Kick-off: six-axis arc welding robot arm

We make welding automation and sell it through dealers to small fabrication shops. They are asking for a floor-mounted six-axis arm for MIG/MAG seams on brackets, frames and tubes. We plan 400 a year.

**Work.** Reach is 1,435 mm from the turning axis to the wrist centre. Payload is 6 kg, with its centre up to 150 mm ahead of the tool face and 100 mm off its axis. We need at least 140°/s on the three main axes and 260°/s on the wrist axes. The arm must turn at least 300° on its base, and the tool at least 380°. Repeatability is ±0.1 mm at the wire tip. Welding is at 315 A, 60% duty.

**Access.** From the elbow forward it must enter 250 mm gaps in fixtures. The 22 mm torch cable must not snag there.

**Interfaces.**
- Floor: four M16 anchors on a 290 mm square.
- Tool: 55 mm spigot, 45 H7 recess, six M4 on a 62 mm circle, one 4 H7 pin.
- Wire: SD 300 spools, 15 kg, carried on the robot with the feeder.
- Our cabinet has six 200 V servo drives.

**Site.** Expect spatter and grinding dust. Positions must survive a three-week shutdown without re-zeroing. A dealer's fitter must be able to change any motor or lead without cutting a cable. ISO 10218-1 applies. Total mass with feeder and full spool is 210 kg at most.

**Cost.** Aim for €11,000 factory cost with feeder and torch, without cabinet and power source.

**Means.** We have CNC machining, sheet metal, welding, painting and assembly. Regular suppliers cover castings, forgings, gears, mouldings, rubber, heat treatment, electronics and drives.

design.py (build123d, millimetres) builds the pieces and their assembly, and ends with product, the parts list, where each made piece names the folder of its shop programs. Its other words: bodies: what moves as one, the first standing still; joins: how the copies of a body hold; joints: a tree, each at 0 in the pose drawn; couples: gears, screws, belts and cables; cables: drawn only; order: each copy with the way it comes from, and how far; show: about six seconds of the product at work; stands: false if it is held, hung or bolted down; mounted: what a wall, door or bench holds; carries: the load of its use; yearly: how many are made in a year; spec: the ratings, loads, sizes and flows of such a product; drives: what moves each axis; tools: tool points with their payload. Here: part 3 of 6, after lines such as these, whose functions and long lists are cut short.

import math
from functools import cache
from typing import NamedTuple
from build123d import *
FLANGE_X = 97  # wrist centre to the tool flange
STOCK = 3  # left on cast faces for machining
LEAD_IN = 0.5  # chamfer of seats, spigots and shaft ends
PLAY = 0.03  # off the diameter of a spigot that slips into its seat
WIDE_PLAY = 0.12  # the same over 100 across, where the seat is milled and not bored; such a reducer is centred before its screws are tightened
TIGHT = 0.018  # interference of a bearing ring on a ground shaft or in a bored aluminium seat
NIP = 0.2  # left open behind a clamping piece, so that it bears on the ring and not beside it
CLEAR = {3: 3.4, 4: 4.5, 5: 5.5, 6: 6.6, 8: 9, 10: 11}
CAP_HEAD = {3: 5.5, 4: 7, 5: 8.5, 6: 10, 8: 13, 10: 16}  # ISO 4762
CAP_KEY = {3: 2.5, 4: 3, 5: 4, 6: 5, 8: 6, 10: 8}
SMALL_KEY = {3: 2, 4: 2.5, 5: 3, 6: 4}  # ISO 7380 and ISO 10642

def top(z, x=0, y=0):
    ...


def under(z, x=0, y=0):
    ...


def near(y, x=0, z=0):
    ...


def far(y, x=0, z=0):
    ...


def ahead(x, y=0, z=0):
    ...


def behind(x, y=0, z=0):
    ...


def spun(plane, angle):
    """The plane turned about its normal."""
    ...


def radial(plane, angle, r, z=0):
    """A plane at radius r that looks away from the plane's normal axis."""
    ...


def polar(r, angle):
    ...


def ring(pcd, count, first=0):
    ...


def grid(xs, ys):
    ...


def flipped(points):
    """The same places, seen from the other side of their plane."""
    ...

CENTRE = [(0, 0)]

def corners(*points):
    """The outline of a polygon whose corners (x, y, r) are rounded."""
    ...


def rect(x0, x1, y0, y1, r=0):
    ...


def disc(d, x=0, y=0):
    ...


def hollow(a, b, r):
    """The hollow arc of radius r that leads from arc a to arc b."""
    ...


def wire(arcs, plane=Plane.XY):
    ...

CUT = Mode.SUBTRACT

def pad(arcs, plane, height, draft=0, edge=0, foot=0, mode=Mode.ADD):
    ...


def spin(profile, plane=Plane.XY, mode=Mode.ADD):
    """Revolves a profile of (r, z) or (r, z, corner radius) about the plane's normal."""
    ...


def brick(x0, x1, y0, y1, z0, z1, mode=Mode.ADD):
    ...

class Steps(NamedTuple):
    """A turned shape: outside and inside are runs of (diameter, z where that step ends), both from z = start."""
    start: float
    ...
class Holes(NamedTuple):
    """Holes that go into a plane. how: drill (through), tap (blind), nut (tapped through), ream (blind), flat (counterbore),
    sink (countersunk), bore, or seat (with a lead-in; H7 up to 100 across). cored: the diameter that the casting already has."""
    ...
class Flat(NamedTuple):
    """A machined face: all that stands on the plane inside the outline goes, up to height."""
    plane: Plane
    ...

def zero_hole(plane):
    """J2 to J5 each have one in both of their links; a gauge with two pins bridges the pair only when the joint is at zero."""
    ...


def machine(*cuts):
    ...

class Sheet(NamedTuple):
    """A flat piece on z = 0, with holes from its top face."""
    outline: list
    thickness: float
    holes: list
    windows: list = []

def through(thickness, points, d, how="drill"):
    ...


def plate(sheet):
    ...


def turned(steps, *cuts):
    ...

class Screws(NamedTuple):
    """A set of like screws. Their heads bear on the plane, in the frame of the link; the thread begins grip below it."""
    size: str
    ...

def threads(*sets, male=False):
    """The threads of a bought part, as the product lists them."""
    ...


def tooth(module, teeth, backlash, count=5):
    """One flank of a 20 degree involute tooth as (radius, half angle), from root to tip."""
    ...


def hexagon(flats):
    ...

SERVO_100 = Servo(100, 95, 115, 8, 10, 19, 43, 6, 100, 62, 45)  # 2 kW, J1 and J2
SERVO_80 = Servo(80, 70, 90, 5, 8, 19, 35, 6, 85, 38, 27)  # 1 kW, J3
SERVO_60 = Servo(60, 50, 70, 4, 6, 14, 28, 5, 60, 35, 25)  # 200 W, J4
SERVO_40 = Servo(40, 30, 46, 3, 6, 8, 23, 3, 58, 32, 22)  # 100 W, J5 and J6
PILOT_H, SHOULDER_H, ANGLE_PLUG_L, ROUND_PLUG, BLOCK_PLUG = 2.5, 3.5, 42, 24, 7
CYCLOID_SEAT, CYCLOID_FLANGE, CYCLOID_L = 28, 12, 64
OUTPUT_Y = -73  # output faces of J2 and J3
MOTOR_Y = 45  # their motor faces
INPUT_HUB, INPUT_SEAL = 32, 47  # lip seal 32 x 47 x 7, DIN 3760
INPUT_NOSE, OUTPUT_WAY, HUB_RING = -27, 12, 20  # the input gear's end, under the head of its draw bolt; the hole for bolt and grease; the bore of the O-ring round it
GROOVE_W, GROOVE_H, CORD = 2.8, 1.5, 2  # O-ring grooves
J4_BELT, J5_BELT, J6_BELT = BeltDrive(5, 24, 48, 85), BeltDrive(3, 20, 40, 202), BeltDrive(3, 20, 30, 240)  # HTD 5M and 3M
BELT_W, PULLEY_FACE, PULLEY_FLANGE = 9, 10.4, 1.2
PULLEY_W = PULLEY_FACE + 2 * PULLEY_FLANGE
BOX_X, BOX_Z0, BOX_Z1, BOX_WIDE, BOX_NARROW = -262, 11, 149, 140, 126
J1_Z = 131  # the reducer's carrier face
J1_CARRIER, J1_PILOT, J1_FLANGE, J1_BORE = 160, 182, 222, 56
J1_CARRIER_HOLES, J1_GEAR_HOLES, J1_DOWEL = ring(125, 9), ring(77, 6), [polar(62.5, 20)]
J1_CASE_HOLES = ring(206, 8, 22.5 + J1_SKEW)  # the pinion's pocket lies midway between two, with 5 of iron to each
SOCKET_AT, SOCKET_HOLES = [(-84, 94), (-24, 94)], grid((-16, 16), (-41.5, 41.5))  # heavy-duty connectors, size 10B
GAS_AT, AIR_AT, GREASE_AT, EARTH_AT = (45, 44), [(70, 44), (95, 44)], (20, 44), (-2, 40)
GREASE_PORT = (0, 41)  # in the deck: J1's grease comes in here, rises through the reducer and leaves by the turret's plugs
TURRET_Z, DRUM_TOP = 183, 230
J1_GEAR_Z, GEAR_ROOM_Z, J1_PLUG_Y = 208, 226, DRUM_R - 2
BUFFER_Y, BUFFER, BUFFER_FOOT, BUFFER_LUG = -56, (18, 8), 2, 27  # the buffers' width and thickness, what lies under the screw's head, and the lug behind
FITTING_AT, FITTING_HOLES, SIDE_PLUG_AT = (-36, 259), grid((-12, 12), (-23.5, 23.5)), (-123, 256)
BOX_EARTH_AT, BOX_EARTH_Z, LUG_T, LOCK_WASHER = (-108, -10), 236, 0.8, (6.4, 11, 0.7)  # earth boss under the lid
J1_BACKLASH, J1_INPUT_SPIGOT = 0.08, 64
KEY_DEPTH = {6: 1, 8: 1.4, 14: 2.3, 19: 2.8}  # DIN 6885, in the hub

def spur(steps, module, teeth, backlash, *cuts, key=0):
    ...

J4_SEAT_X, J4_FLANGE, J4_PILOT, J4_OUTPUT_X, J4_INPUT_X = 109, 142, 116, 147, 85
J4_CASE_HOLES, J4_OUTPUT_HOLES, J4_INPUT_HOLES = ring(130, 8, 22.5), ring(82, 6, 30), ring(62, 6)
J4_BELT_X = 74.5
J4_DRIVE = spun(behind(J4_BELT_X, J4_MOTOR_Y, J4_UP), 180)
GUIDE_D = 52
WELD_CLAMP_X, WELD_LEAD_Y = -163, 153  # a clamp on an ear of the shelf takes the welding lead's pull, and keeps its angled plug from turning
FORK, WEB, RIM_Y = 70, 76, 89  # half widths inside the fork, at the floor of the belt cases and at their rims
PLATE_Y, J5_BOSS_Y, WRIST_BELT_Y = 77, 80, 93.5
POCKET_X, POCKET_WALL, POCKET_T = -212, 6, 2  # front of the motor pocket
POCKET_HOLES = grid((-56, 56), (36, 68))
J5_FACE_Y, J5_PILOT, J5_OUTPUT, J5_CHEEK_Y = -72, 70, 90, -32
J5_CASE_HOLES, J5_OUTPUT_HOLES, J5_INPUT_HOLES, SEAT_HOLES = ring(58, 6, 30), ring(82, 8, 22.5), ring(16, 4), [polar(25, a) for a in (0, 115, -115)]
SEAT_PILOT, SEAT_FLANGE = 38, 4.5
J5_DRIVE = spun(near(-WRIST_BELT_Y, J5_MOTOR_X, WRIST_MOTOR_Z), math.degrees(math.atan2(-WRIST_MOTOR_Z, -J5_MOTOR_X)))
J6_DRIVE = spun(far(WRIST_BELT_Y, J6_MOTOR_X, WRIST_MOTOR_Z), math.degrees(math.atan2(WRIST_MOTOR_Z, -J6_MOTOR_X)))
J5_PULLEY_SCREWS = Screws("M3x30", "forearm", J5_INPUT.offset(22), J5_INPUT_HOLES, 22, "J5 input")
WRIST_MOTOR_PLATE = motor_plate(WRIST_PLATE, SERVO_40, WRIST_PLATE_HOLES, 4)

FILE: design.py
POCKET_COVER = Sheet(rect(-63, 63, 24, 84, 5), POCKET_T, [through(POCKET_T, POCKET_HOLES, CLEAR[4])])


def make_wrist_motor_plate():  # the slots tension the belt
    return plate(WRIST_MOTOR_PLATE)


def make_pocket_cover():
    return plate(POCKET_COVER)


# ================================================================ wrist, about its centre
RING_R, RING_X, CAP_X, CAP_T = 57.5, 55, 87, 9
CHANNEL, WRIST_W, TOOL_BORE = 21, 67.5, 41  # half widths and the clear bore
CAP_HOLES, LUG_R, LUG_X = ring(106, 4, 45), 7.5, 67
J6_MODULE, J6_GEAR_TEETH, J6_PINION_TEETH, J6_BACKLASH = 1, 67, 19, 0.05  # the backlash comes off each wheel
J6_OFFSET = J6_MODULE * (J6_GEAR_TEETH + J6_PINION_TEETH) / 2
PLANET_D, PLANET_X, PLANET_L, PLANET_PILOT, PLANET_PCD = 36, 48, 29, 22, 30
PLANET_HOLES = [polar(PLANET_PCD / 2, angle) for angle in (150, 210)]
PLANET_PIN_AT, PLANET_PIN = [(14, 0)], (3, 8)  # takes the gearbox's reaction torque
GEAR_WALL, J6_BEARING_X, J6_BEARING, J6_SEAL = 5, 70, (60, 90, 13), (70, 85, 8)
BORE_SEAL, NEEDLES = (45, 52, 4), (8, 12, 6)  # the seal on the gear's sleeve, and the bearing ahead of the pinion
WALL_X, WALL_BORE, BUSH_X, BUSH_L = PLANET_X + GEAR_WALL, 45.6, 44, 4  # the wall behind the J6 gear
NEEDLES_X = J6_BEARING_X - NEEDLES[2]
NEEDLES_SEAT, NEEDLES_TRACK, PINION_SEAT = NEEDLES[1] - 0.025, NEEDLES[0] - 0.005, NEEDLES[0] + 0.015  # 12 R6 in aluminium; on the gearbox's shaft, 8 h6 and 8 n6
SUPPORT, SHAFT_BEARING = (25, 37, 7), (8, 16, 5)  # 6805 and 688
END_CAP_X, WRIST_BACK, NEAR_CHEEK_R, FAR_CHEEK_R = -31, -40, 54, 30
CAP_RING_DEPTH = GROOVE_H - NIP  # the step for the O-ring under the cap
J6_GEAR_HOLES, TOOL_HOLES, TOOL_PIN_AT, TOOL_PIN = ring(54, 6, 30), ring(62, 6), [polar(31, 270)], (4, 18)
J5_OUTPUT_SCREWS = Screws("M3x20", "wrist", near(J5_CHEEK_Y - 12), J5_OUTPUT_HOLES, 12)
PLANET_SCREWS = Screws("button M3x8", "wrist", ahead(WALL_X - 2, J6_OFFSET), PLANET_HOLES, GEAR_WALL - 2)
CAP_SCREWS = Screws("M4x12", "wrist", ahead(CAP_X + CAP_T - 4.5), CAP_HOLES, CAP_T - 4.5)
BEARING_PLUG = Screws("button M4x8", "wrist", top(RING_R - 0.5), [(78, 0)], 0)
GEAR_PLUG = Screws("button M4x8", "wrist", radial(ahead(60), 118, RING_R - 0.5), CENTRE, 0)
MITRE_PLUG = Screws("button M4x8", "wrist", top(FAR_CHEEK_R - 0.5), [(WRIST_BACK + FAR_CHEEK_R, J6_OFFSET)], 0)
# The J6 gear is a scissor gear: six springs turn its loose half against the pinion's other flank with 7.6 N m, over the 5.9 that the full offset payload asks.
# Each half alone has 0.1 of backlash, so run-out only moves the springs. With gearbox and mitres, the wire's tip has about 0.07 of play in all
J6_GEAR_W, J6_GEAR_SINK, J6_SPIGOT_PLAY = 5, 3.2, 0.01
SPRING_WIRE, SPRING_D, SPRING_FREE, SPRING_L, SPRING_R = 0.75, 3.8, 10, 7.7, 27  # 47 N as fitted; they are wound up by less than a tooth as the gear goes into mesh
SPRING_PLACES, SPRING_POCKET = range(0, 360, 60), 4
SNAP_RING, SNAP_GAP, SNAP_RECESS = (43.8, 48.4, 1.5), 3, (53, 2.2)  # SW 45; it keeps the loose half on the sleeve
SPLIT_X = WALL_X + 0.5
J6_GEAR_X = SPLIT_X + J6_GEAR_W
SPLIT_TURN = -math.degrees(2 * J6_BACKLASH / (J6_MODULE * J6_GEAR_TEETH / 2))
J6_PINION_TURN = -SPLIT_TURN / 2 * J6_GEAR_TEETH / J6_PINION_TEETH
J6_GEAR_SCREWS = Screws("M3x16", "flange", behind(J6_GEAR_X + J6_GEAR_SINK), J6_GEAR_HOLES, J6_BEARING_X + NIP - J6_GEAR_X - J6_GEAR_SINK)
DISC_T, ADAPTER_SEAT, BUSH_COLLAR = 6, 10, 1.5
TOOL_SCREWS = Screws("M4x25", "flange", ahead(FLANGE_X + DISC_T + ADAPTER_SEAT), TOOL_HOLES, DISC_T + ADAPTER_SEAT)

WRIST_CUTS = [
    Flat(ahead(CAP_X), disc(130)), Holes(ahead(CAP_X), CENTRE, J6_BEARING[1] + 2 * GROOVE_W, CAP_RING_DEPTH, "bore", 76),
    Holes(ahead(CAP_X - CAP_RING_DEPTH), CENTRE, J6_BEARING[1], CAP_X - CAP_RING_DEPTH - J6_BEARING_X, "seat", 76),
    Holes(ahead(J6_BEARING_X), CENTRE, 75, 0.5, "bore", 64), Holes(ahead(J6_BEARING_X - 0.5), CENTRE, 70, J6_BEARING_X - 0.5 - WALL_X, "bore", 41),
    Holes(ahead(WALL_X), CENTRE, BORE_SEAL[1], BORE_SEAL[2], "seat", 41), Holes(ahead(WALL_X - BORE_SEAL[2]), CENTRE, WALL_BORE, WALL_X - BORE_SEAL[2] - BUSH_X, "bore", 41),
    Holes(ahead(WALL_X, J6_OFFSET), PLANET_HOLES, 6.2, 2, "flat"), PLANET_SCREWS.clear(), CAP_SCREWS.tap(),
    Holes(behind(WRIST_BACK, J6_OFFSET), CENTRE, PLANET_D, PLANET_X - WRIST_BACK, "seat", PLANET_D - 2 * STOCK),
    Holes(behind(PLANET_X, J6_OFFSET), CENTRE, PLANET_PILOT, NEEDLES_X - PLANET_X, "flat"), Holes(behind(NEEDLES_X, J6_OFFSET), CENTRE, NEEDLES_SEAT, NEEDLES[2], "ream", fit="d12 R6"),
    Holes(behind(PLANET_X, J6_OFFSET), PLANET_PIN_AT, PLANET_PIN[0], PLANET_PIN[1] / 2 + 1, "ream"),
    Flat(near(-WRIST_W), disc(130)), Holes(near(-WRIST_W), CENTRE, J5_OUTPUT, WRIST_W + J5_CHEEK_Y, "seat"), J5_OUTPUT_SCREWS.nut(-J5_CHEEK_Y - CHANNEL),
    Flat(far(WRIST_W), rect(-50, 85, -45, 45)), Holes(far(WRIST_W), CENTRE, SUPPORT[1] - TIGHT, SUPPORT[2], "seat", 32),
    zero_hole(top(NEAR_CHEEK_R, 0, -55)), zero_hole(under(-RING_R, 78)),  # J5, and J6 against the flange's pin
]
WRIST_PLUG_HOLES = [BEARING_PLUG.nut(13), GEAR_PLUG.nut(20), MITRE_PLUG.nut(13)]
NEEDLE_PILOT = Holes(behind(NEEDLES_X, J6_OFFSET), CENTRE, NEEDLES[1] - 0.2, NEEDLES[2] + 0.5, "ream")  # the drill runs on past the reamer


@cache
def wrist_casting():
    with BuildPart() as part:
        spin([(0, 34), (47, 34, 2), (RING_R, RING_X, 8), (RING_R, CAP_X + 2), (0, CAP_X + 2)], ahead(0))
        brick(0, BUSH_X + 1, -CHANNEL, CHANNEL, -70, 70, CUT)  # the torch cable's way
        pad([(0, 0, NEAR_CHEEK_R), (17, 0, 44)], near(-CHANNEL), WRIST_W + 2 - CHANNEL, foot=3)
        pad([(WRIST_BACK + FAR_CHEEK_R, 0, FAR_CHEEK_R), (40, 0, 34)], near(WRIST_W + 2), WRIST_W + 2 - CHANNEL, edge=3)
        for y, z in CAP_HOLES:
            pad([(0.8 * y, 0.8 * z, LUG_R + 2), (y, z, LUG_R)], ahead(CAP_X + 2), LUG_X - CAP_X - 2, edge=3)
            fillet([e for e in edges(Select.NEW) if e.center().X < CAP_X], 5)
        spin([(0, BUSH_X), (20.5, BUSH_X), (20.5, WALL_X + 2), (38, WALL_X + 2, 2), (38, CAP_X + 3), (0, CAP_X + 3)], ahead(0), mode=CUT)
        pad(disc(20, J6_OFFSET), ahead(WALL_X + 1), J6_BEARING_X + 1 - WALL_X)  # boss of the needle bearing
        pad(disc(J5_OUTPUT - 2 * STOCK), near(-WRIST_W - 3), -(WRIST_W + 3 + J5_CHEEK_Y - 2), edge=2, mode=CUT)
        pad(disc(PLANET_D - 2 * STOCK), ahead(WRIST_BACK - 1, J6_OFFSET), PLANET_X - 2 - WRIST_BACK + 1, mode=CUT)
        pad(disc(32), far(J6_OFFSET + 4), 30, mode=CUT)
        for plug in (BEARING_PLUG, GEAR_PLUG, MITRE_PLUG):
            pad(disc(9, *plug.points[0]), plug.plane, 2, mode=CUT)
    return part.part


def make_wrist_body():
    with BuildPart() as part:
        add(wrist_casting())
        machine(*WRIST_CUTS, *WRIST_PLUG_HOLES, NEEDLE_PILOT)
    return part.part


CAP_SPIGOT = CAP_X - J6_BEARING_X - J6_BEARING[2]
CAP_RING = (0, 0, RING_R)
CAP_OUTLINE = [arc for lug in [(*at, LUG_R) for at in CAP_HOLES] for arc in (CAP_RING, hollow(CAP_RING, lug, 9), lug, hollow(lug, CAP_RING, 9))]
CAP_BLANK = Steps(-CAP_SPIGOT, [(J6_BEARING[1] - 0.1, NIP), (123, CAP_T)], [(78, CAP_T - J6_SEAL[2]), (J6_SEAL[1], CAP_T)])
CAP_CUTS = [Holes(top(CAP_T), CAP_HOLES, 8, 4.5, "flat"), Holes(top(CAP_T - 4.5), CAP_HOLES, CLEAR[4], CAP_T - 4.5)]


def make_wrist_cap():
    """It clamps the outer ring of the J6 bearing and carries the lip seal."""
    with BuildPart() as part:
        spin(CAP_BLANK.profile())
        pad(CAP_OUTLINE, top(-CAP_SPIGOT), CAP_SPIGOT + CAP_T, mode=Mode.INTERSECT)
        machine(*CAP_CUTS)
    return part.part


# Tool flange: spigot 55 and recess 45 H7, six M4 threads 10 deep and a 4 H7 pin hole; z = 0 is its face
FLANGE_BACK = J6_BEARING_X - FLANGE_X + NIP
FLANGE = Steps(FLANGE_BACK, [(J6_BEARING[0], FLANGE_BACK + J6_BEARING[2] - NIP), (J6_SEAL[0], 0), (55 - PLAY, 2)], [(45, FLANGE_BACK + 3.5), (TOOL_BORE, -4), (45, 2)])
TOOL_PIN_IN = (TOOL_PIN[1] - DISC_T) / 2  # how far the pin reaches into flange and adapter, which shut it in
FLANGE_DRILLED = [Holes(top(0), TOOL_HOLES, 4, 10.4, "tap"), Holes(top(0), TOOL_PIN_AT, TOOL_PIN[0], TOOL_PIN_IN + 1, "ream"), Holes(under(FLANGE_BACK), J6_GEAR_HOLES, 3, 8.5, "tap")]


def spring_pockets(face):
    """Half of each spring lies in either wheel, and bears on the flat end of its pocket; the other end leaves it room when it is free."""
    seat, r = -(SPRING_L + SPRING_R * math.radians(SPLIT_TURN)) / 2, SPRING_POCKET / 2
    outlines = [(SPRING_R, seat + r + 0.2, r), (SPRING_R, seat + SPRING_FREE, r)], [(SPRING_R - r, seat + 1, 1), (SPRING_R + r, seat + 1, 1)]
    return [Flat(spun(face, angle).offset(-r), outline, r + 0.01) for outline in outlines for angle in SPRING_PLACES]


# The gear's sleeve runs in the bore seal and centres the other half; its hub clamps the bearing's inner ring
J6_HUB_END, J6_TIP = J6_BEARING_X - J6_GEAR_X, J6_MODULE * (J6_GEAR_TEETH + 2)
J6_GEAR = Steps(BUSH_X + BUSH_L + 0.5 - J6_GEAR_X, [(BORE_SEAL[0], 0), (J6_TIP, J6_GEAR_W), (64, J6_HUB_END), (45 - J6_SPIGOT_PLAY, J6_HUB_END + 3)], [(TOOL_BORE, J6_HUB_END + 3)], 0.3)
J6_GEAR_DRILLED = [*spring_pockets(under(0)), Holes(under(0), J6_GEAR_HOLES, 6, J6_GEAR_SINK, "flat"), Holes(under(J6_GEAR_SINK), J6_GEAR_HOLES, CLEAR[3], J6_HUB_END - J6_GEAR_SINK)]
SNAP_Z = SNAP_RECESS[1] - J6_GEAR_W - SNAP_RING[2] - 0.05
SNAP_GROOVE = (SNAP_RING[0], SNAP_Z, SNAP_RING[2] + 0.1)  # diameter, start and width
SPLIT_GEAR = Steps(0, [(J6_TIP, J6_GEAR_W)], [SNAP_RECESS, (BORE_SEAL[0] + PLAY, J6_GEAR_W)], 0.3)
SPLIT_DRILLED = spring_pockets(top(J6_GEAR_W))
WRIST_BUSH = Steps(0, [(WALL_BORE + 0.1, BUSH_L)], [(TOOL_BORE - 1, BUSH_L)], 0.8)  # keeps the bent torch cable off the gear's sleeve
J6_PINION_X, J6_PINION_W = PLANET_X + 2.5, 13
J6_PINION = Steps(0, [(J6_MODULE * (J6_PINION_TEETH + 2), J6_PINION_W)], [(NEEDLES[0], J6_PINION_W)], 0.3)
SEAT_Y0 = WRIST_W - SUPPORT[2]
SEAT = Steps(SEAT_Y0, [(SUPPORT[0] - PLAY, WRIST_W + 0.5), (28.5, FORK), (SEAT_PILOT - PLAY, PLATE_Y), (62, PLATE_Y + SEAT_FLANGE)],
             [(SHAFT_BEARING[1] + PLAY, SEAT_Y0 + 5.5), (13.5, PLATE_Y + SEAT_FLANGE - 5), (SHAFT_BEARING[1] + PLAY, PLATE_Y + SEAT_FLANGE)], 0.3)  # the J5 bearing finds its own place on it
SEAT_DRILLED = [Holes(top(PLATE_Y + SEAT_FLANGE), SEAT_HOLES, CLEAR[4], SEAT_FLANGE)]
J6_SHAFT = Steps(J6_OFFSET + 7, [(6 - PLAY, SEAT_Y0 - 0.5), (10.4, SEAT_Y0 + 0.5), (SHAFT_BEARING[0] - PLAY, WRIST_BELT_Y + PULLEY_W / 2)], [], 0.3)
KEY_W, KEY_L, KEY_SINK = 2, 8, 1.2  # DIN 6885 A, under the mitre gear and under the pulley
KEY_OUTLINE = [(side * (KEY_L - KEY_W) / 2, 0, KEY_W / 2) for side in (-1, 1)]
J6_SHAFT_KEYWAYS = [Flat(radial(Plane.XY, 180, d / 2 - KEY_SINK, z), KEY_OUTLINE, KEY_W) for d, z in ((6, J6_OFFSET + 12), (SHAFT_BEARING[0], WRIST_BELT_Y))]
INSULATOR = Steps(0, [(82, DISC_T), (50 - 0.1, DISC_T + 3)], [(55.1, 2.2), (TOOL_BORE, DISC_T + 3)], 0.3)
# A cupped bush round each screw keeps the welding voltage off the flange. Its shank enters the disc and its cup stands over the head: 3.5 of creepage below, 5 above
BUSH_D, BUSH_IN, BUSH_CUP, BUSH_CUP_H = 6, 3, 9.5, 8
INSULATOR_DRILLED = [Holes(top(DISC_T), TOOL_HOLES, BUSH_D, BUSH_IN + NIP, "flat"), Holes(top(DISC_T), TOOL_HOLES, CLEAR[4], DISC_T), Holes(top(DISC_T), TOOL_PIN_AT, TOOL_PIN[0], DISC_T + 0.5, "ream")]
ADAPTER_X, ADAPTER_L, ADAPTER_SPIGOT, MOUNT_X = FLANGE_X + DISC_T, 38, 74, 123
ADAPTER = Steps(0, [(82, 3), (86, MOUNT_X - ADAPTER_X), (ADAPTER_SPIGOT - 0.05, ADAPTER_L)], [(50, 3.5), (TOOL_BORE, ADAPTER_L)])
MOUNT_ANGLES, MOUNT_SCREW_X, MOUNT_FLAT = range(30, 360, 60), 132, 39
MOUNT_PIN_AT, MOUNT_PIN = [polar(31, 15)], (4, 14)  # the torch goes on in one position only
MOUNT_SCREWS = [Screws("button M4x12", "flange", radial(ahead(MOUNT_SCREW_X), a, MOUNT_FLAT), CENTRE, MOUNT_FLAT - ADAPTER_SPIGOT / 2) for a in MOUNT_ANGLES]
BUSH_SEAT = ADAPTER_SEAT - BUSH_COLLAR
ADAPTER_MILLED = [Holes(top(ADAPTER_L), TOOL_HOLES, BUSH_CUP, ADAPTER_L - BUSH_SEAT, "flat"), Holes(top(BUSH_SEAT), TOOL_HOLES, BUSH_D, BUSH_SEAT),
                  Holes(top(ADAPTER_L), MOUNT_PIN_AT, MOUNT_PIN[0], MOUNT_PIN[1] / 2, "ream")]
ADAPTER_DRILLED = [Holes(under(0), flipped(TOOL_PIN_AT), TOOL_PIN[0], TOOL_PIN_IN + 1, "ream"),
                   *[Holes(radial(top(MOUNT_SCREW_X - ADAPTER_X), a, ADAPTER_SPIGOT / 2), CENTRE, 4, 11, "tap") for a in MOUNT_ANGLES]]


def make_flange():
    return turned(FLANGE, *FLANGE_DRILLED)


def make_j6_gear():
    d, start, width = SNAP_GROOVE
    with BuildPart() as part:
        add(spur(J6_GEAR, J6_MODULE, J6_GEAR_TEETH, J6_BACKLASH, *J6_GEAR_DRILLED))
        spin([(d / 2, start), (d, start), (d, start + width), (d / 2, start + width)], mode=CUT)
    return part.part


def make_gear_spring():
    return tube(SPRING_D - 2 * SPRING_WIRE, SPRING_D, SPRING_L, 0.1)


def make_snap_ring():
    with BuildPart() as part:
        add(tube(*SNAP_RING, 0.1))
        brick(0, SNAP_RING[1], -SNAP_GAP / 2, SNAP_GAP / 2, 0, SNAP_RING[2], CUT)
    return part.part


def make_j6_split_gear():
    return spur(SPLIT_GEAR, J6_MODULE, J6_GEAR_TEETH, J6_BACKLASH, *SPLIT_DRILLED)


def make_j6_pinion():
    return spur(J6_PINION, J6_MODULE, J6_PINION_TEETH, J6_BACKLASH, key=3)


def make_bearing_seat():
    return turned(SEAT, *SEAT_DRILLED)


def make_j6_shaft():
    return turned(J6_SHAFT, *J6_SHAFT_KEYWAYS)


def make_wrist_bush():
    return turned(WRIST_BUSH)


def make_insulator():
    return turned(INSULATOR, *INSULATOR_DRILLED)


def make_torch_adapter():
    return turned(ADAPTER, *ADAPTER_MILLED, *ADAPTER_DRILLED)


# ================================================================ bought parts: fasteners, seals, bearings
GAP = 0.05  # between the moving parts of a bought unit
RUBBER_PRESS = 0.2  # over the nominal diameter of a rubber-cased seal or cap


@cache
def screw(size):
    """ISO 4762, ISO 7380 (button), ISO 7045 (pan), ISO 10642 (sunk), ISO 4026 (set) or DIN 908 (plug); the head bears on z = 0."""
    kind, (d, length) = size.split("M")[0].strip(), map(int, size.split("M")[1].split("x"))
    r, tip = d / 2, min(0.12 * d, 0.6)
    head, key, floor = {"": lambda: ([(CAP_HEAD[d] / 2, 0), (CAP_HEAD[d] / 2, 0.9 * d), (CAP_HEAD[d] / 2 - 0.1 * d, d), (0, d)], CAP_KEY[d], 0.45 * d),
                        "button": lambda: ([(0.95 * d, 0), (0.95 * d, 0.08 * d), (0.7 * d, 0.42 * d, 0.6 * d), (0.39 * d, 0.55 * d), (0, 0.55 * d)], SMALL_KEY[d], 0.15 * d),
                        "pan": lambda: ([(d, 0), (d, 0.45 * d), (0.5 * d, 0.775 * d, d), (0, 0.775 * d)], 1.1 * d, 0.2 * d),
                        "sunk": lambda: ([(1.12 * d, 0), (0, 0)], SMALL_KEY[d], -0.44 * d),
                        "set": lambda: ([(0, 0)], d / 2, -0.5 * d),
                        "plug": lambda: ([(6, 0), (6, 2.5), (5.5, 3), (0, 3)], 4, -2)}[kind]()
    with BuildPart() as part:
        spin([(0, -length), (r - tip, -length), (r, tip - length), (r, -0.62 * d if kind == "sunk" else 0), *head])
        recess = [rect(-key / 2, key / 2, -d / 8, d / 8), rect(-d / 8, d / 8, -key / 2, key / 2)] if kind == "pan" else [hexagon(key)]
        for outline in recess:
            pad(outline, top(floor), 2 * d, mode=CUT)
    return part.part


@cache
def tube(bore, outside, length, chamfer=0.3):
    return turned(Steps(0, [(outside, length)], [(bore, length)] if bore else [], chamfer))


PIN_LAND, PIN_FLANK, PIN_SUNK = 0.25, 30, 0.5  # diamond pins: the lands' width per diameter, the flanks' angle, and how far the round shank ends inside its hole
PIN_OVER = 0.01  # of their m6 shank


@cache
def diamond_pin(d, length):
    """Its round half is pressed in. The other half bears only on two lands, toward +y and -y: it clocks a piece that a spigot centres, and takes up 0.06 either way in their distance."""
    r, head, neck, land = (d + PIN_OVER) / 2, (d - PLAY) / 2, length / 2 - PIN_SUNK, PIN_LAND * d / 2
    waist = land + r * math.tan(math.radians(PIN_FLANK))
    with BuildPart() as part:
        spin([(0, 0), (r - LEAD_IN, 0), (r, LEAD_IN), (r, neck), (head, neck), (head, length - LEAD_IN), (head - LEAD_IN, length), (0, length)])
        for side in (-1, 1):
            pad(corners((side * land, -r), (side * waist, 0), (side * land, r), (side * d, r), (side * d, -r)), top(neck), length, mode=CUT)
    return part.part


def make_shaft_key():
    with BuildPart() as part:
        pad(KEY_OUTLINE, Plane.XY, KEY_W)
    return part.part


@cache
def o_ring(bore):
    with BuildPart() as part:
        Torus((bore + CORD) / 2, CORD / 2)
    return part.part


@cache
def lip_seal(shaft, outside, width):
    """DIN 3760; its open side looks along +z."""
    r, h, w = shaft / 2, (outside + RUBBER_PRESS - shaft) / 2, width
    with BuildPart() as part:
        spin([(r + a * h, b * w) for a, b in ((0.93, 0), (1, 0.1), (1, 0.9), (0.93, 1), (0.76, 1), (0.72, 0.28))] + [(r + a * w, b * w) for a, b in ((0.3, 0.28), (0.36, 0.88), (0.23, 0.95), (0, 0.72), (0.2, 0.28), (0.22, 0))])
    return part.part


def inner_ring(bore, outside, width):
    return tube(bore, bore + 0.32 * (outside - bore), width)


def outer_ring(bore, outside, width):
    return tube(bore + 0.32 * (outside - bore) + 0.3, outside, width)


def make_roller_inner():
    bore, outside, width = J6_BEARING
    with BuildPart() as part:
        spin([(bore / 2, 0.5), (bore / 2 + 0.5, 0), (36.5, 0), (36.5, 3), (40, width / 2), (36.5, width - 3), (36.5, width), (bore / 2 + 0.5, width), (bore / 2, width - 0.5)])
    return part.part


def make_roller_outer():
    bore, outside, width = J6_BEARING
    with BuildPart() as part:
        spin([(outside / 2, 0.5), (outside / 2 - 0.5, 0), (36.5 + GAP, 0), (36.5 + GAP, 3), (40 + GAP, width / 2), (36.5 + GAP, width - 3), (36.5 + GAP, width), (outside / 2 - 0.5, width), (outside / 2, width - 0.5)])
    return part.part


# ---------------------------------------------------------------- servomotors
def servo_outline(s):
    half, notch = s.size / 2, s.pcd / math.sqrt(8) - CAP_HEAD[s.screw] / 2 - 1
    flute = [(half, notch - 9, 0), (half - 2, notch - 7.5, 0), (half, notch - 6, 0)] * (s is SERVO_100)
    quarter = [*flute, (half, notch, s.size / 25), (notch, notch, 1.5), (notch, half, s.size / 25), *[(y, x, r) for x, y, r in flute[::-1]]]
    return corners(*[(x * c - y * n, x * n + y * c, r) for c, n in ((1, 0), (0, 1), (-1, 0), (0, -1)) for x, y, r in quarter])


def servo_plug(s, at):
    x, y, z = at
    if s.size == 100:
        pad(disc(27), ahead(s.size / 2 - 3, y, z), x - s.size / 2 + 16.5, edge=6)
        spin([(0, 0), (ROUND_PLUG / 2, 0), (ROUND_PLUG / 2, ANGLE_PLUG_L - 10), (9, ANGLE_PLUG_L - 8), (9, ANGLE_PLUG_L), (0, ANGLE_PLUG_L)], top(z, x, y))
    else:
        pad(rect(-BLOCK_PLUG, BLOCK_PLUG, -8, 8, 2), ahead(s.size / 2 - 1, y, z), 11, edge=1)


@cache
def servo_frame(s):
    with BuildPart() as part:
        pad(rect(-s.size / 2, s.size / 2, -s.size / 2, s.size / 2, s.size / 14), Plane.XY, -s.ear)
        pad(servo_outline(s), top(-s.ear), s.ear - s.frame)
        spin(Steps(-1, [(s.pilot - PLAY, PILOT_H)]).profile())
        spin([(0, -s.frame - 1), (s.shaft / 2 + 1.5 + GAP, -s.frame - 1), (s.shaft / 2 + 1.5 + GAP, 5 - s.frame), (0.4 * s.size, 5 - s.frame), (0.4 * s.size, -s.ear - 2),
              (s.shaft / 2 + 1.5 + GAP, -s.ear - 2), (s.shaft / 2 + 1.5 + GAP, 5), (0, 5)], mode=CUT)
        machine(Holes(top(0), s.holes, CLEAR[s.screw], s.ear))
    return part.part


@cache
def servo_stator(s):
    with BuildPart() as part:
        spin([(0.25 * s.size, 7 - s.frame), (0.4 * s.size, 7 - s.frame), (0.4 * s.size, -s.ear - 4), (0.25 * s.size, -s.ear - 4)])
    return part.part


def servo_discs(s):
    """Radius and ends of the brake's disc and of the encoder's."""
    brake, encoder = -s.frame - s.brake / 2, -s.frame - s.brake - s.encoder / 2
    return (0.33 * s.size, brake + 2, brake - 2), (0.2 * s.size, encoder + 1, encoder - 1)


@cache
def servo_rotor(s):
    """Shaft with its key, magnets, brake disc and encoder disc."""
    r, neck, magnets = s.shaft / 2, s.shaft / 2 + 1.5, 0.25 * s.size - 0.5
    (brake, b0, b1), (encoder, e0, e1) = servo_discs(s)
    with BuildPart() as part:
        spin([(0, s.reach), (r - LEAD_IN, s.reach), (r, s.reach - LEAD_IN), (r, SHOULDER_H), (neck, SHOULDER_H), (neck, -s.ear - 2 - GAP), (magnets, -s.ear - 2 - GAP), (magnets, 5 - s.frame + GAP),
              (neck, 5 - s.frame + GAP), (neck, b0), (brake, b0), (brake, b1), (neck, b1), (neck, e0), (encoder, e0), (encoder, e1), (0, e1)])
        brick(0, r + KEY_DEPTH[s.shaft] - 0.3, -s.key / 2 + 0.01, s.key / 2 - 0.01, 0.35 * s.reach, s.reach - 1)
        machine(*[shaft_end(s)] * (s in (SERVO_100, SERVO_80)))
    return part.part


def shaft_end(s):
    return Holes(top(s.reach), CENTRE, 6, 16, "tap")


@cache
def servo_brake(s):
    (r, z0, z1), hole = servo_discs(s)[0], s.shaft / 2 + 2
    with BuildPart() as part:
        pad(servo_outline(s), top(-s.frame), -s.brake)
        servo_plug(s, s.plugs[0])
        spin([(0, 0), (hole, 0), (hole, z0 + 0.2), (r + 1, z0 + 0.2), (r + 1, z1 - 0.2), (hole, z1 - 0.2), (hole, -300), (0, -300)], mode=CUT)
    return part.part


@cache
def servo_encoder(s):
    start = -s.frame - s.brake
    with BuildPart() as part:
        pad(servo_outline(s), top(start), -s.encoder, edge=1)
        servo_plug(s, s.plugs[1])
        pad(disc(0.7 * s.size), top(start), 3 - s.encoder, mode=CUT)
    return part.part


# ---------------------------------------------------------------- reducers
def groove(r, z, way):
    """Cuts an O-ring groove into a face that looks along way."""
    spin([(r - GROOVE_W / 2, z + way), (r + GROOVE_W / 2, z + way), (r + GROOVE_W / 2, z - way * GROOVE_H), (r - GROOVE_W / 2, z - way * GROOVE_H)], mode=CUT)


def around(points, by=GAP):
    """A step profile as the part outside it sees it."""
    middle = (points[0][1] + points[-1][1]) / 2
    return [(r + by, z + math.copysign(by, z - middle) * (0 < k < len(points) - 1)) for k, (r, z) in enumerate(points)]


def race(r, rib, z0, z1, z2, z3):
    """The outline of a part that turns captive in another."""
    return [(r, z0), (r, z1), (rib, z1), (rib, z2), (r, z2), (r, z3)]


J1_RACE, J1_INPUT_RACE = race(70, 77, 9, 20, 50, 62), race(32, 36, 20, 34, 46, 62)
J1_CARRIER_THREADS, J1_INPUT_THREADS = Holes(under(0), flipped(J1_CARRIER_HOLES), 10, 22, "tap"), Holes(top(J1_GEAR_Z - J1_Z), J1_GEAR_HOLES, 5, 8, "nut")
J1_FLANGE_Z = TURRET_Z - J1_Z
J1_RINGS = (96, 187, 90)  # bores of the O-rings on carrier, case and motor; each lies inside its circle of screws


def make_j1_case():
    pilot = (J1_PILOT - WIDE_PLAY) / 2
    with BuildPart() as part:
        spin([*around(J1_RACE), (70 + GAP, 66), (pilot - 1, 66), (pilot, 65), (pilot, J1_FLANGE_Z), (J1_FLANGE / 2, J1_FLANGE_Z), (J1_FLANGE / 2, J1_FLANGE_Z - 18), (pilot, J1_FLANGE_Z - 18), (pilot, 9)])
        groove((J1_RINGS[1] + CORD) / 2, J1_FLANGE_Z, 1)
        machine(Holes(top(J1_FLANGE_Z), J1_CASE_HOLES, CLEAR[8], 18))
    return part.part


def make_j1_carrier():
    r = (J1_CARRIER - WIDE_PLAY) / 2
    with BuildPart() as part:
        spin([(J1_BORE / 2, 0), (r - LEAD_IN, 0), (r, LEAD_IN), (r, 8), (70, 8), *J1_RACE[1:], *around(J1_INPUT_RACE)[:0:-1], (32 + GAP, 19), (J1_BORE / 2, 19)])
        groove((J1_RINGS[0] + CORD) / 2, 0, -1)
        pad([(0, J1_BORE / 2, 3), (*GREASE_PORT, 3)], top(-1), 4, mode=CUT)  # grease channel
        machine(J1_CARRIER_THREADS, Holes(under(0), flipped(J1_DOWEL), 8, 10, "ream"))
    return part.part


def make_j1_input():
    face, spigot = J1_GEAR_Z - J1_Z, (J1_INPUT_SPIGOT - PLAY) / 2
    with BuildPart() as part:
        spin([(J1_BORE / 2, 20), *J1_INPUT_RACE[:-1], (32, face - 8), (45, face - 8), (45, face), (spigot, face), (spigot, face + 5.5), (spigot - LEAD_IN, face + 6), (J1_BORE / 2, face + 6)])
        machine(J1_INPUT_THREADS)
    return part.part


def cycloid_race(u):
    return race(u.output / 2 - 6, u.output / 2 - 1, -CYCLOID_L, -50, -24, -10)


def cycloid_threads(u):
    return [Holes(top(0), u.hub, 8, 16, "tap")] + [Holes(top(0), u.hub_small, 6, 16, "tap")] * bool(u.hub_small)


def cycloid_rings(u):
    """Bores of the O-rings on the pilot and in the output face."""
    return u.pilot - 2 * GROOVE_H - 0.5, u.output - 10


PILOT_RING_Z = -CYCLOID_SEAT - 6


def cycloid_case(u):
    pilot, face = (u.pilot - WIDE_PLAY) / 2, CYCLOID_FLANGE - CYCLOID_SEAT
    with BuildPart() as part:
        spin([*around(cycloid_race(u)), (pilot - 2, -10), (pilot - 2, face), (u.flange / 2, face), (u.flange / 2, -CYCLOID_SEAT), (pilot, -CYCLOID_SEAT),
              (pilot, PILOT_RING_Z + GROOVE_W / 2), (pilot - GROOVE_H, PILOT_RING_Z + GROOVE_W / 2), (pilot - GROOVE_H, PILOT_RING_Z - GROOVE_W / 2), (pilot, PILOT_RING_Z - GROOVE_W / 2), (pilot, 1 - CYCLOID_L), (pilot - 1, -CYCLOID_L)])
        machine(Holes(top(face), u.holes, CLEAR[u.screw], CYCLOID_FLANGE))
    return part.part


def cycloid_output(u):
    r = (u.output - PLAY) / 2
    with BuildPart() as part:
        spin([(OUTPUT_WAY / 2, 0), (OUTPUT_WAY / 2, -19), (9 + GAP, -19), (9 + GAP, -CYCLOID_L), *cycloid_race(u)[:-1], (u.output / 2 - 6, -9), (r, -9), (r, -LEAD_IN), (r - LEAD_IN, 0)])
        for bore in (cycloid_rings(u)[1], HUB_RING):
            groove((bore + CORD) / 2, 0, 1)
        machine(*cycloid_threads(u), Holes(top(0), u.dowel, 8, 10, "ream"))
    return part.part


def make_input_gear():
    """Comes with the reducer and is keyed on the motor's shaft, and a bolt draws it against the shoulder; its teeth are not drawn."""
    s, back = SERVO_100, OUTPUT_Y - MOTOR_Y + SHOULDER_H
    with BuildPart() as part:
        spin([(CLEAR[6] / 2, INPUT_NOSE), (9, INPUT_NOSE), (9, -CYCLOID_L - 3), (INPUT_HUB / 2, -CYCLOID_L - 3), (INPUT_HUB / 2, back + 1.5), (INPUT_HUB / 2 - 1, back), (s.shaft / 2, back), (s.shaft / 2, back + s.reach), (CLEAR[6] / 2, back + s.reach)])
        brick(0, s.shaft / 2 + KEY_DEPTH[s.shaft], -s.key / 2, s.key / 2, back, back + s.reach, CUT)
    return part.part


J4_RACE, J4_INPUT_RACE = race(49, 53, 122, 127, 135, 140), race(34.5, 38, 92, 100, 112, 121)
J4_OUTPUT_THREADS = Holes(top(J4_OUTPUT_X), J4_OUTPUT_HOLES, 6, 12, "tap")
J4_INPUT_THREADS = Holes(top(0), J4_INPUT_HOLES, 3, 10, "tap")
J4_BORE = GUIDE_D + 3


def make_j4_case():
    pilot = (J4_PILOT - WIDE_PLAY) / 2
    with BuildPart() as part:
        spin([*around(J4_INPUT_RACE), (49 + GAP, 121), *around(J4_RACE)[1:], (pilot - 1, 140), (pilot, 139), (pilot, J4_SEAT_X), (J4_FLANGE / 2, J4_SEAT_X), (J4_FLANGE / 2, J4_SEAT_X - 10), (55, J4_SEAT_X - 10), (55, 92)])
        machine(Holes(top(J4_SEAT_X), J4_CASE_HOLES, CLEAR[5], 10))
    return part.part


def make_j4_output():
    with BuildPart() as part:
        spin([(J4_BORE / 2, 122), *J4_RACE[:-1], (49, J4_OUTPUT_X), (32 + LEAD_IN, J4_OUTPUT_X), (32, J4_OUTPUT_X - LEAD_IN), (32, J4_OUTPUT_X - 3.5), (J4_BORE / 2, J4_OUTPUT_X - 3.5)])
        machine(J4_OUTPUT_THREADS)
    return part.part


def make_j4_input():
    """The wave generator; z = 0 is the face that takes the pulley."""
    with BuildPart() as part:
        spin([(J4_BORE / 2, 0), (34.5, 0), *[(r, J4_INPUT_X - x) for r, x in J4_INPUT_RACE[1:-1]], (34.5, J4_INPUT_X - 121.7), (J4_BORE / 2, J4_INPUT_X - 121.7)])
        machine(J4_INPUT_THREADS)
    return part.part


J5_DEPTH = J5_FACE_Y - J5_CHEEK_Y
J5_RACE, J5_INPUT_RACE = race(31, 34, -38, -35, -31, -28), race(12, 20, -38, -32, -16, 0)
J5_CASE_THREADS, J5_INPUT_THREADS = Holes(top(0), J5_CASE_HOLES, 4, 10, "tap"), Holes(top(0), J5_INPUT_HOLES, 3, 10, "tap")


def make_j5_case():
    r = (J5_PILOT - PLAY) / 2
    with BuildPart() as part:
        spin([*around(J5_INPUT_RACE)[::-1], *J5_RACE[:-1], (31, -27.5), (r, -27.5), (r, -LEAD_IN), (r - LEAD_IN, 0)])
        machine(J5_CASE_THREADS)
    return part.part


def make_j5_output():
    r = (J5_OUTPUT - PLAY) / 2
    with BuildPart() as part:
        spin([(0, J5_DEPTH), (0, -38.4), (31 + GAP, -38.4), *around(J5_RACE)[1:], (r, -28), (r, J5_DEPTH + LEAD_IN), (r - LEAD_IN, J5_DEPTH)])
        machine(Holes(top(-28), J5_OUTPUT_HOLES, CLEAR[3], 12))
    return part.part


def make_j5_input():
    with BuildPart() as part:
        spin([(0, -38), *J5_INPUT_RACE, (4, 0), (4, -4), (0, -4)])
        machine(J5_INPUT_THREADS)
    return part.part


PLANET_THREADS = Holes(top(0), ring(PLANET_PCD, 6, 30), 3, 8, "tap")
PLANET_IN, PLANET_OUT = race(4, 8, -PLANET_L, -25, -19, -15), race(6, 10, -14, -10, -3, 2)


def make_planet_case():
    r = (PLANET_D - PLAY) / 2
    with BuildPart() as part:
        spin([*around(PLANET_IN), (6 + GAP, -15), *around(PLANET_OUT)[1:], (PLANET_PILOT / 2 - 0.1, 2), (PLANET_PILOT / 2 - 0.1, 0), (r - LEAD_IN, 0), (r, -LEAD_IN), (r, -PLANET_L)])
        machine(PLANET_THREADS, Holes(top(0), PLANET_PIN_AT, PLANET_PIN[0], PLANET_PIN[1] / 2 + 1, "ream"))
    return part.part


MITRE_TEETH, MITRE_BACK, MITRE_SET = 20, 17, Holes(radial(Plane.XY, 0, 7, 14), CENTRE, 3, 4, "nut")


def make_planet_input():
    """With its key, and a shoulder that takes the mitre gear's thrust."""
    shoulder = MITRE_BACK - PLANET_X
    with BuildPart() as part:
        spin([(0, shoulder - 10), (3, shoulder - 10), (3, shoulder), (4, shoulder), *PLANET_IN[1:-1], (4, -14.3), (0, -14.3)])
        brick(0.2 - 3 - KEY_DEPTH[6], 0, 0.01 - KEY_W / 2, KEY_W / 2 - 0.01, shoulder - 1 - KEY_L, shoulder - 1)
    return part.part


def make_planet_output():
    """Its hardened end runs in the needle bearing, which takes two thirds of the tooth force."""
    shoulder, end = J6_PINION_X - PLANET_X, J6_BEARING_X - 0.5 - PLANET_X
    step = shoulder + J6_PINION_W
    with BuildPart() as part:
        spin([(0, -14), *PLANET_OUT[:-1], (6, shoulder), (PINION_SEAT / 2, shoulder), (PINION_SEAT / 2, step - 0.3), (NEEDLES_TRACK / 2, step), (NEEDLES_TRACK / 2, end - LEAD_IN), (4 - LEAD_IN, end), (0, end)])
        brick(0, 4 + KEY_DEPTH[8] - 0.2, -1.49, 1.49, shoulder + 0.5, shoulder + J6_PINION_W - 0.5)
    return part.part

@cache
def make_mitre_gear():
    """Module 1; the cone's apex is the origin."""
    flank, cone = tooth(1, MITRE_TEETH * math.sqrt(2), 0.04, 3), math.sqrt(0.5)
    side = [(r * cone / (MITRE_TEETH - r * cone), a / cone) for r, a in flank]
    outline = [(s, math.tau * k / MITRE_TEETH + way * a) for k in range(MITRE_TEETH) for way, run in ((-1, side), (1, side[::-1])) for s, a in run]
    with BuildPart() as part:
        add(Solid.make_loft([Wire.make_polygon([(h * s * math.cos(a), h * s * math.sin(a), h) for s, a in outline]) for h in (6, 11.5)], ruled=True))
        spin([(0, 8), (6.2, 8), (8.2, 6), (14, 6), (8.8, 11.2), (0, 11.2)], mode=Mode.INTERSECT)
        pad(disc(14), top(11), MITRE_BACK - 11)
        brick(-3 - KEY_DEPTH[6], 0, -KEY_W / 2, KEY_W / 2, 0, MITRE_BACK, CUT)
        machine(Holes(top(MITRE_BACK), CENTRE, 6, MITRE_BACK), MITRE_SET._replace(depth=5))
    return part.part


# ---------------------------------------------------------------- belts and pulleys
def belt(drive):
    (a, b), p, slope = drive.radii, drive.pitch, drive.slope
    run, wrap = drive.span * math.cos(slope), b * (math.pi + 2 * slope)

    def place(s, h):
        s %= drive.teeth * p
        if s < run:
            x, r, angle, along = 0, a, math.pi / 2 + slope, s
        elif s < run + wrap:
            x, r, angle, along = drive.span, b, math.pi / 2 + slope - (s - run) / b, 0
        elif s < 2 * run + wrap:
            x, r, angle, along = drive.span, b, -math.pi / 2 - slope, s - run - wrap
        else:
            x, r, angle, along = 0, a, -math.pi / 2 - slope - (s - 2 * run - wrap) / a, 0
        return x + (r + h) * math.cos(angle) + along * math.sin(angle), (r + h) * math.sin(angle) - along * math.cos(angle), -BELT_W / 2

    inside = [place((k + s) * p, -h * p) for k in range(drive.teeth) for s, h in ((-0.3, 0.12), (-0.18, 0.48), (0.18, 0.48), (0.3, 0.12))]
    with BuildPart() as part:
        add(Solid.extrude(Face(wire([(0, 0, a + 0.27 * p), (drive.span, 0, b + 0.27 * p)], top(-BELT_W / 2)), [Wire.make_polygon(inside)]), (0, 0, BELT_W)))
    return part.part


def pulley(pitch, teeth, hub, *cuts, key=0):
    """The belt runs on z = 0; hub: the profile from the lower flange down to the bore."""
    r, face, edge = teeth * pitch / math.tau - 0.127 * pitch, PULLEY_FACE / 2, PULLEY_W / 2
    rim = [(r - depth * pitch, math.tau * (k + s) / teeth) for k in range(teeth) for s, depth in ((-0.37, 0), (-0.27, 0.43), (0.27, 0.43), (0.37, 0))]
    with BuildPart() as part:
        spin([(hub[-1][0], edge), (r + 2.2, edge), (r + 2.2, face), (r - pitch / 2, face), (r - pitch / 2, -face), (r + 2.2, -face), (r + 2.2, -edge), *hub])
        add(Solid.extrude(Face(Wire.make_polygon([(s * math.cos(a), s * math.sin(a), -face) for s, a in rim]), [wire(disc(2 * r - pitch - 0.6), top(-face))]), (0, 0, PULLEY_FACE)))
        if key:
            brick(0, hub[-1][0] + KEY_DEPTH[2 * hub[-1][0]], -key / 2, key / 2, -30, 30, CUT)
        machine(*cuts)
    return part.part


def plain_hub(outside, bore, end):
    return [(outside / 2, -PULLEY_W / 2), (outside / 2, end), (bore / 2, end)]


J4_SET, WRIST_SET = Holes(radial(Plane.XY, 180, 13, -10.7), CENTRE, 4, 6, "nut"), Holes(radial(Plane.XY, 180, 8, -8.9), CENTRE, 3, 4, "nut")


def make_j4_motor_pulley():
    return pulley(J4_BELT.pitch, J4_BELT.small, plain_hub(26, SERVO_60.shaft, -15), J4_SET._replace(depth=8), key=SERVO_60.key)


def make_j4_pulley():
    face = J4_BELT_X - J4_INPUT_X
    return pulley(J4_BELT.pitch, J4_BELT.large, [*plain_hub(75, 69, face - 3), (34.5, face), (J4_BORE / 2, face)], Holes(top(PULLEY_W / 2), J4_INPUT_HOLES, CLEAR[3], PULLEY_W / 2 - face))


def make_wrist_motor_pulley():
    return pulley(J5_BELT.pitch, J5_BELT.small, plain_hub(16, SERVO_40.shaft, -11.4), WRIST_SET._replace(depth=6), key=SERVO_40.key)


def make_j5_pulley():
    face = -J5_FACE_Y - WRIST_BELT_Y
    seat = face + J5_PULLEY_SCREWS.grip
    return pulley(J5_BELT.pitch, J5_BELT.large, [*plain_hub(23, 8, face), (4, face - 3), (0, face - 3)], Holes(top(seat), J5_INPUT_HOLES, CLEAR[3], J5_PULLEY_SCREWS.grip), Holes(top(7), J5_INPUT_HOLES, 6.2, 7 - seat, "flat"))


def make_j6_pulley():
    end = PLATE_Y + SEAT_FLANGE - WRIST_BELT_Y
    return pulley(J6_BELT.pitch, J6_BELT.large, [*plain_hub(16, 10.4, -11.4), (5.2, end), (4, end)], WRIST_SET._replace(depth=6), key=KEY_W)


def set_screw(place, hole, link, body):
    return Screws(f"set M{hole.d}x{hole.depth}", link, Plane(place * hole.plane.location), CENTRE, 0, body)


J4_PULLEYS, J5_PULLEYS, J6_PULLEYS = J4_BELT.pulleys(J4_DRIVE), J5_BELT.pulleys(J5_DRIVE), J6_BELT.pulleys(J6_DRIVE)
J6_SHAFT_TURN = far(0).x_dir.get_signed_angle(-Plane(J6_PULLEYS[1]).x_dir, far(0).z_dir)  # its keys lie opposite the set screws
J6_INPUT_TURN = 180 / MITRE_TEETH - J6_SHAFT_TURN
MITRES = spun(far(J6_OFFSET), J6_SHAFT_TURN).location, spun(ahead(0, J6_OFFSET), J6_INPUT_TURN).location
SET_SCREWS = [set_screw(J4_PULLEYS[0], J4_SET, "elbow", "J4 rotor"), set_screw(J5_PULLEYS[0], WRIST_SET, "forearm", "J5 rotor"), set_screw(J6_PULLEYS[0], WRIST_SET, "forearm", "J6 rotor"),
              set_screw(J6_PULLEYS[1], WRIST_SET, "forearm", "J6 shaft"), set_screw(MITRES[0], MITRE_SET, "forearm", "J6 shaft"), set_screw(MITRES[1], MITRE_SET, "wrist", "J6 input")]


# ---------------------------------------------------------------- fittings and connectors
def stud(d, length, fine=0):
    """The male thread of a fitting whose shoulder is z = 0."""
    return threads(Holes(top(0), CENTRE, d, length, fine=fine), male=True)


GLANDS = {12: (15, 7, 21, 7), 20: (25, 14, 27, 8), 32: (36, 17, 16, 9)}  # thread: across flats, bore, height, thread length; EN 62444


@cache
def gland(thread, blanked=False):
    flats, bore, high, length = GLANDS[thread]
    with BuildPart() as part:
        pad(hexagon(flats), Plane.XY, high / 4)
        spin([(0, -length), (thread / 2, -length), (thread / 2, high / 3), (flats / 2 - 0.2, high / 3), (flats / 2 - 0.2, high, min(flats, high) / 4), (0, high)])
        machine(Holes(top(high - 4 * blanked), CENTRE, bore, high + length))
    return part.part


@cache
def nut(thread, flats, high):
    with BuildPart() as part:
        pad(hexagon(flats), Plane.XY, high)
        machine(Holes(top(high), CENTRE, thread, high))
    return part.part


SMALL_NUT, EARTH_NUT = (12, 17, 4), (6, 10, 5.2)
LUG_L, STUD_X = 21.5, BOX_X + EARTH_NUT[2]  # on the stud, two lugs and a lock washer lie between two nuts
LUGS = [spun(ahead(STUD_X, *EARTH_AT), 90), spun(ahead(STUD_X + LUG_T, *EARTH_AT), 150), spun(top(BOX_EARTH_Z, *BOX_EARTH_AT), -90)]


def make_earth_terminal():
    with BuildPart() as part:
        pad([(0, 0, 6), (11, 0, 1.8)], Plane.XY, LUG_T)
        pad(disc(4.9), ahead(11, 0, 2), LUG_L - 11)
        machine(Holes(top(LUG_T), CENTRE, 6.4, LUG_T))
    return part.part


def fitting(thread, flats, *steps, bore=0):
    with BuildPart() as part:
        pad(hexagon(flats), Plane.XY, 4)
        spin(Steps(-8, [(thread, 1), *steps], [(bore, steps[-1][1])] * bool(bore)).profile())
    return part.part


WELD_SOCKET_H, WELD_PIN, WELD_PLUG_L, WELD_PLUG_DIP = 34, (13, 20), 42, 15  # the pin of the 35-50 size, EN 60974-12
WELD_LUG, WELD_LUG_R, WELD_LUG_Z, WELD_LOCK = 4, 8.5, -13, 90  # the pin's lug, which a quarter turn locks


def make_welding_socket():
    locked, way = spun(top(WELD_SOCKET_H + WELD_LUG_Z), 180 - WELD_PLUG_DIP), rect(0, WELD_LUG_R + 0.5, -WELD_LUG / 2 - GAP, WELD_LUG / 2 + GAP)
    with BuildPart() as part:
        add(fitting(20, 32, (28, 22), (24, WELD_SOCKET_H)))
        machine(Holes(top(WELD_SOCKET_H), CENTRE, *WELD_PIN, "flat"))
        pad(way, locked, WELD_LUG, mode=CUT)
        add(Solid.make_cylinder(WELD_LUG_R + 0.4, WELD_LUG, locked, WELD_LOCK), mode=CUT)
        pad(way, spun(locked, WELD_LOCK), WELD_PIN[1], mode=CUT)
    return part.part


def make_welding_plug():
    """Angled; z = 0 lies on the socket, and the lead leaves along +x."""
    middle = WELD_LEAD_Y - FEEDER_BACK - WELD_SOCKET_H
    with BuildPart() as part:
        pad(disc(28), Plane.XY, 2 * middle, edge=3)
        spin([(0, 0), (11, 0), (11, 24), (9.5, WELD_PLUG_L), (0, WELD_PLUG_L)], ahead(0, 0, middle))
        pad(disc(WELD_PIN[0]), Plane.XY, 1 - WELD_PIN[1])
        brick(0, WELD_LUG_R, -WELD_LUG / 2, WELD_LUG / 2, WELD_LUG_Z, WELD_LUG_Z + WELD_LUG)
    return part.part


def make_gas_coupling():
    return fitting(12, 17, (13, 12), (16, 25), bore=5)


def make_grease_nipple():
    return fitting(12, 17, (8, 10), (4.5, 13), (6.5, 17), bore=2)


GREASE_FITTING_L = 16


def make_grease_fitting():
    return fitting(8, 12, (7, 5), (11, GREASE_FITTING_L), bore=4)


def make_user_socket():
    with BuildPart() as part:
        spin(Steps(-8, [(20, 0), (31, 13)], [(6, -5), (0, 13)]).profile())
    return part.part


def make_socket_cap():
    with BuildPart() as part:
        pad(disc(30), top(13), 6, edge=1.5)
    return part.part


def make_heavy_socket():
    """Bulkhead housing with its insert and locking lever."""
    with BuildPart() as part:
        pad(rect(-21.5, 21.5, -46.5, 46.5, 4), Plane.XY, 4)
        pad(rect(-18, 18, -36, 36, 4), top(4), 12)
        pad(rect(-16.5, 16.5, -32, 32, 3), top(-8), 41)
        pad(rect(-13, 13, -28, 28, 2), top(33), -14, mode=CUT)
        for x, y in grid((-6, 6), range(-22, 23, 11)):
            pad(disc(2.5, x, y), top(18), 11)
        for y in (-37.5, 35.5):
            pad(corners((-5, 8, 3), (5, 8, 3), (24, 34, 2), (24, 39, 2), (15, 39, 2)), near(y + 2), 2)
        pad(rect(21, 26, 33, 39, 2), near(47), 94)
        machine(Holes(top(4), SOCKET_HOLES, CLEAR[4], 4))
    return part.part


def make_eye_bolt():
    """DIN 580 M10."""
    with BuildPart() as part:
        spin([(0, -17), (5, -17), (5, 0), (12.5, 0), (12.5, 7, 2), (0, 8)])
        add(Solid.make_torus(17.5, 5, near(0, 0, 22.5)))
    return part.part


def make_buffer():
    """Its face is z = 0; the screw's head lies deep enough for it to give 3.8."""
    half = BUFFER[0] / 2
    with BuildPart() as part:
        pad(rect(-half, half, -half, half, 2), Plane.XY, -BUFFER[1], foot=1)
        machine(Holes(top(0), CENTRE, 8, BUFFER[1] - BUFFER_FOOT, "flat"), Holes(top(0), CENTRE, CLEAR[4], BUFFER[1]))
    return part.part


HOLDER_THREADS, HOLDER_HALF = Holes(top(0), FITTING_HOLES, 3, 8, "tap"), 18
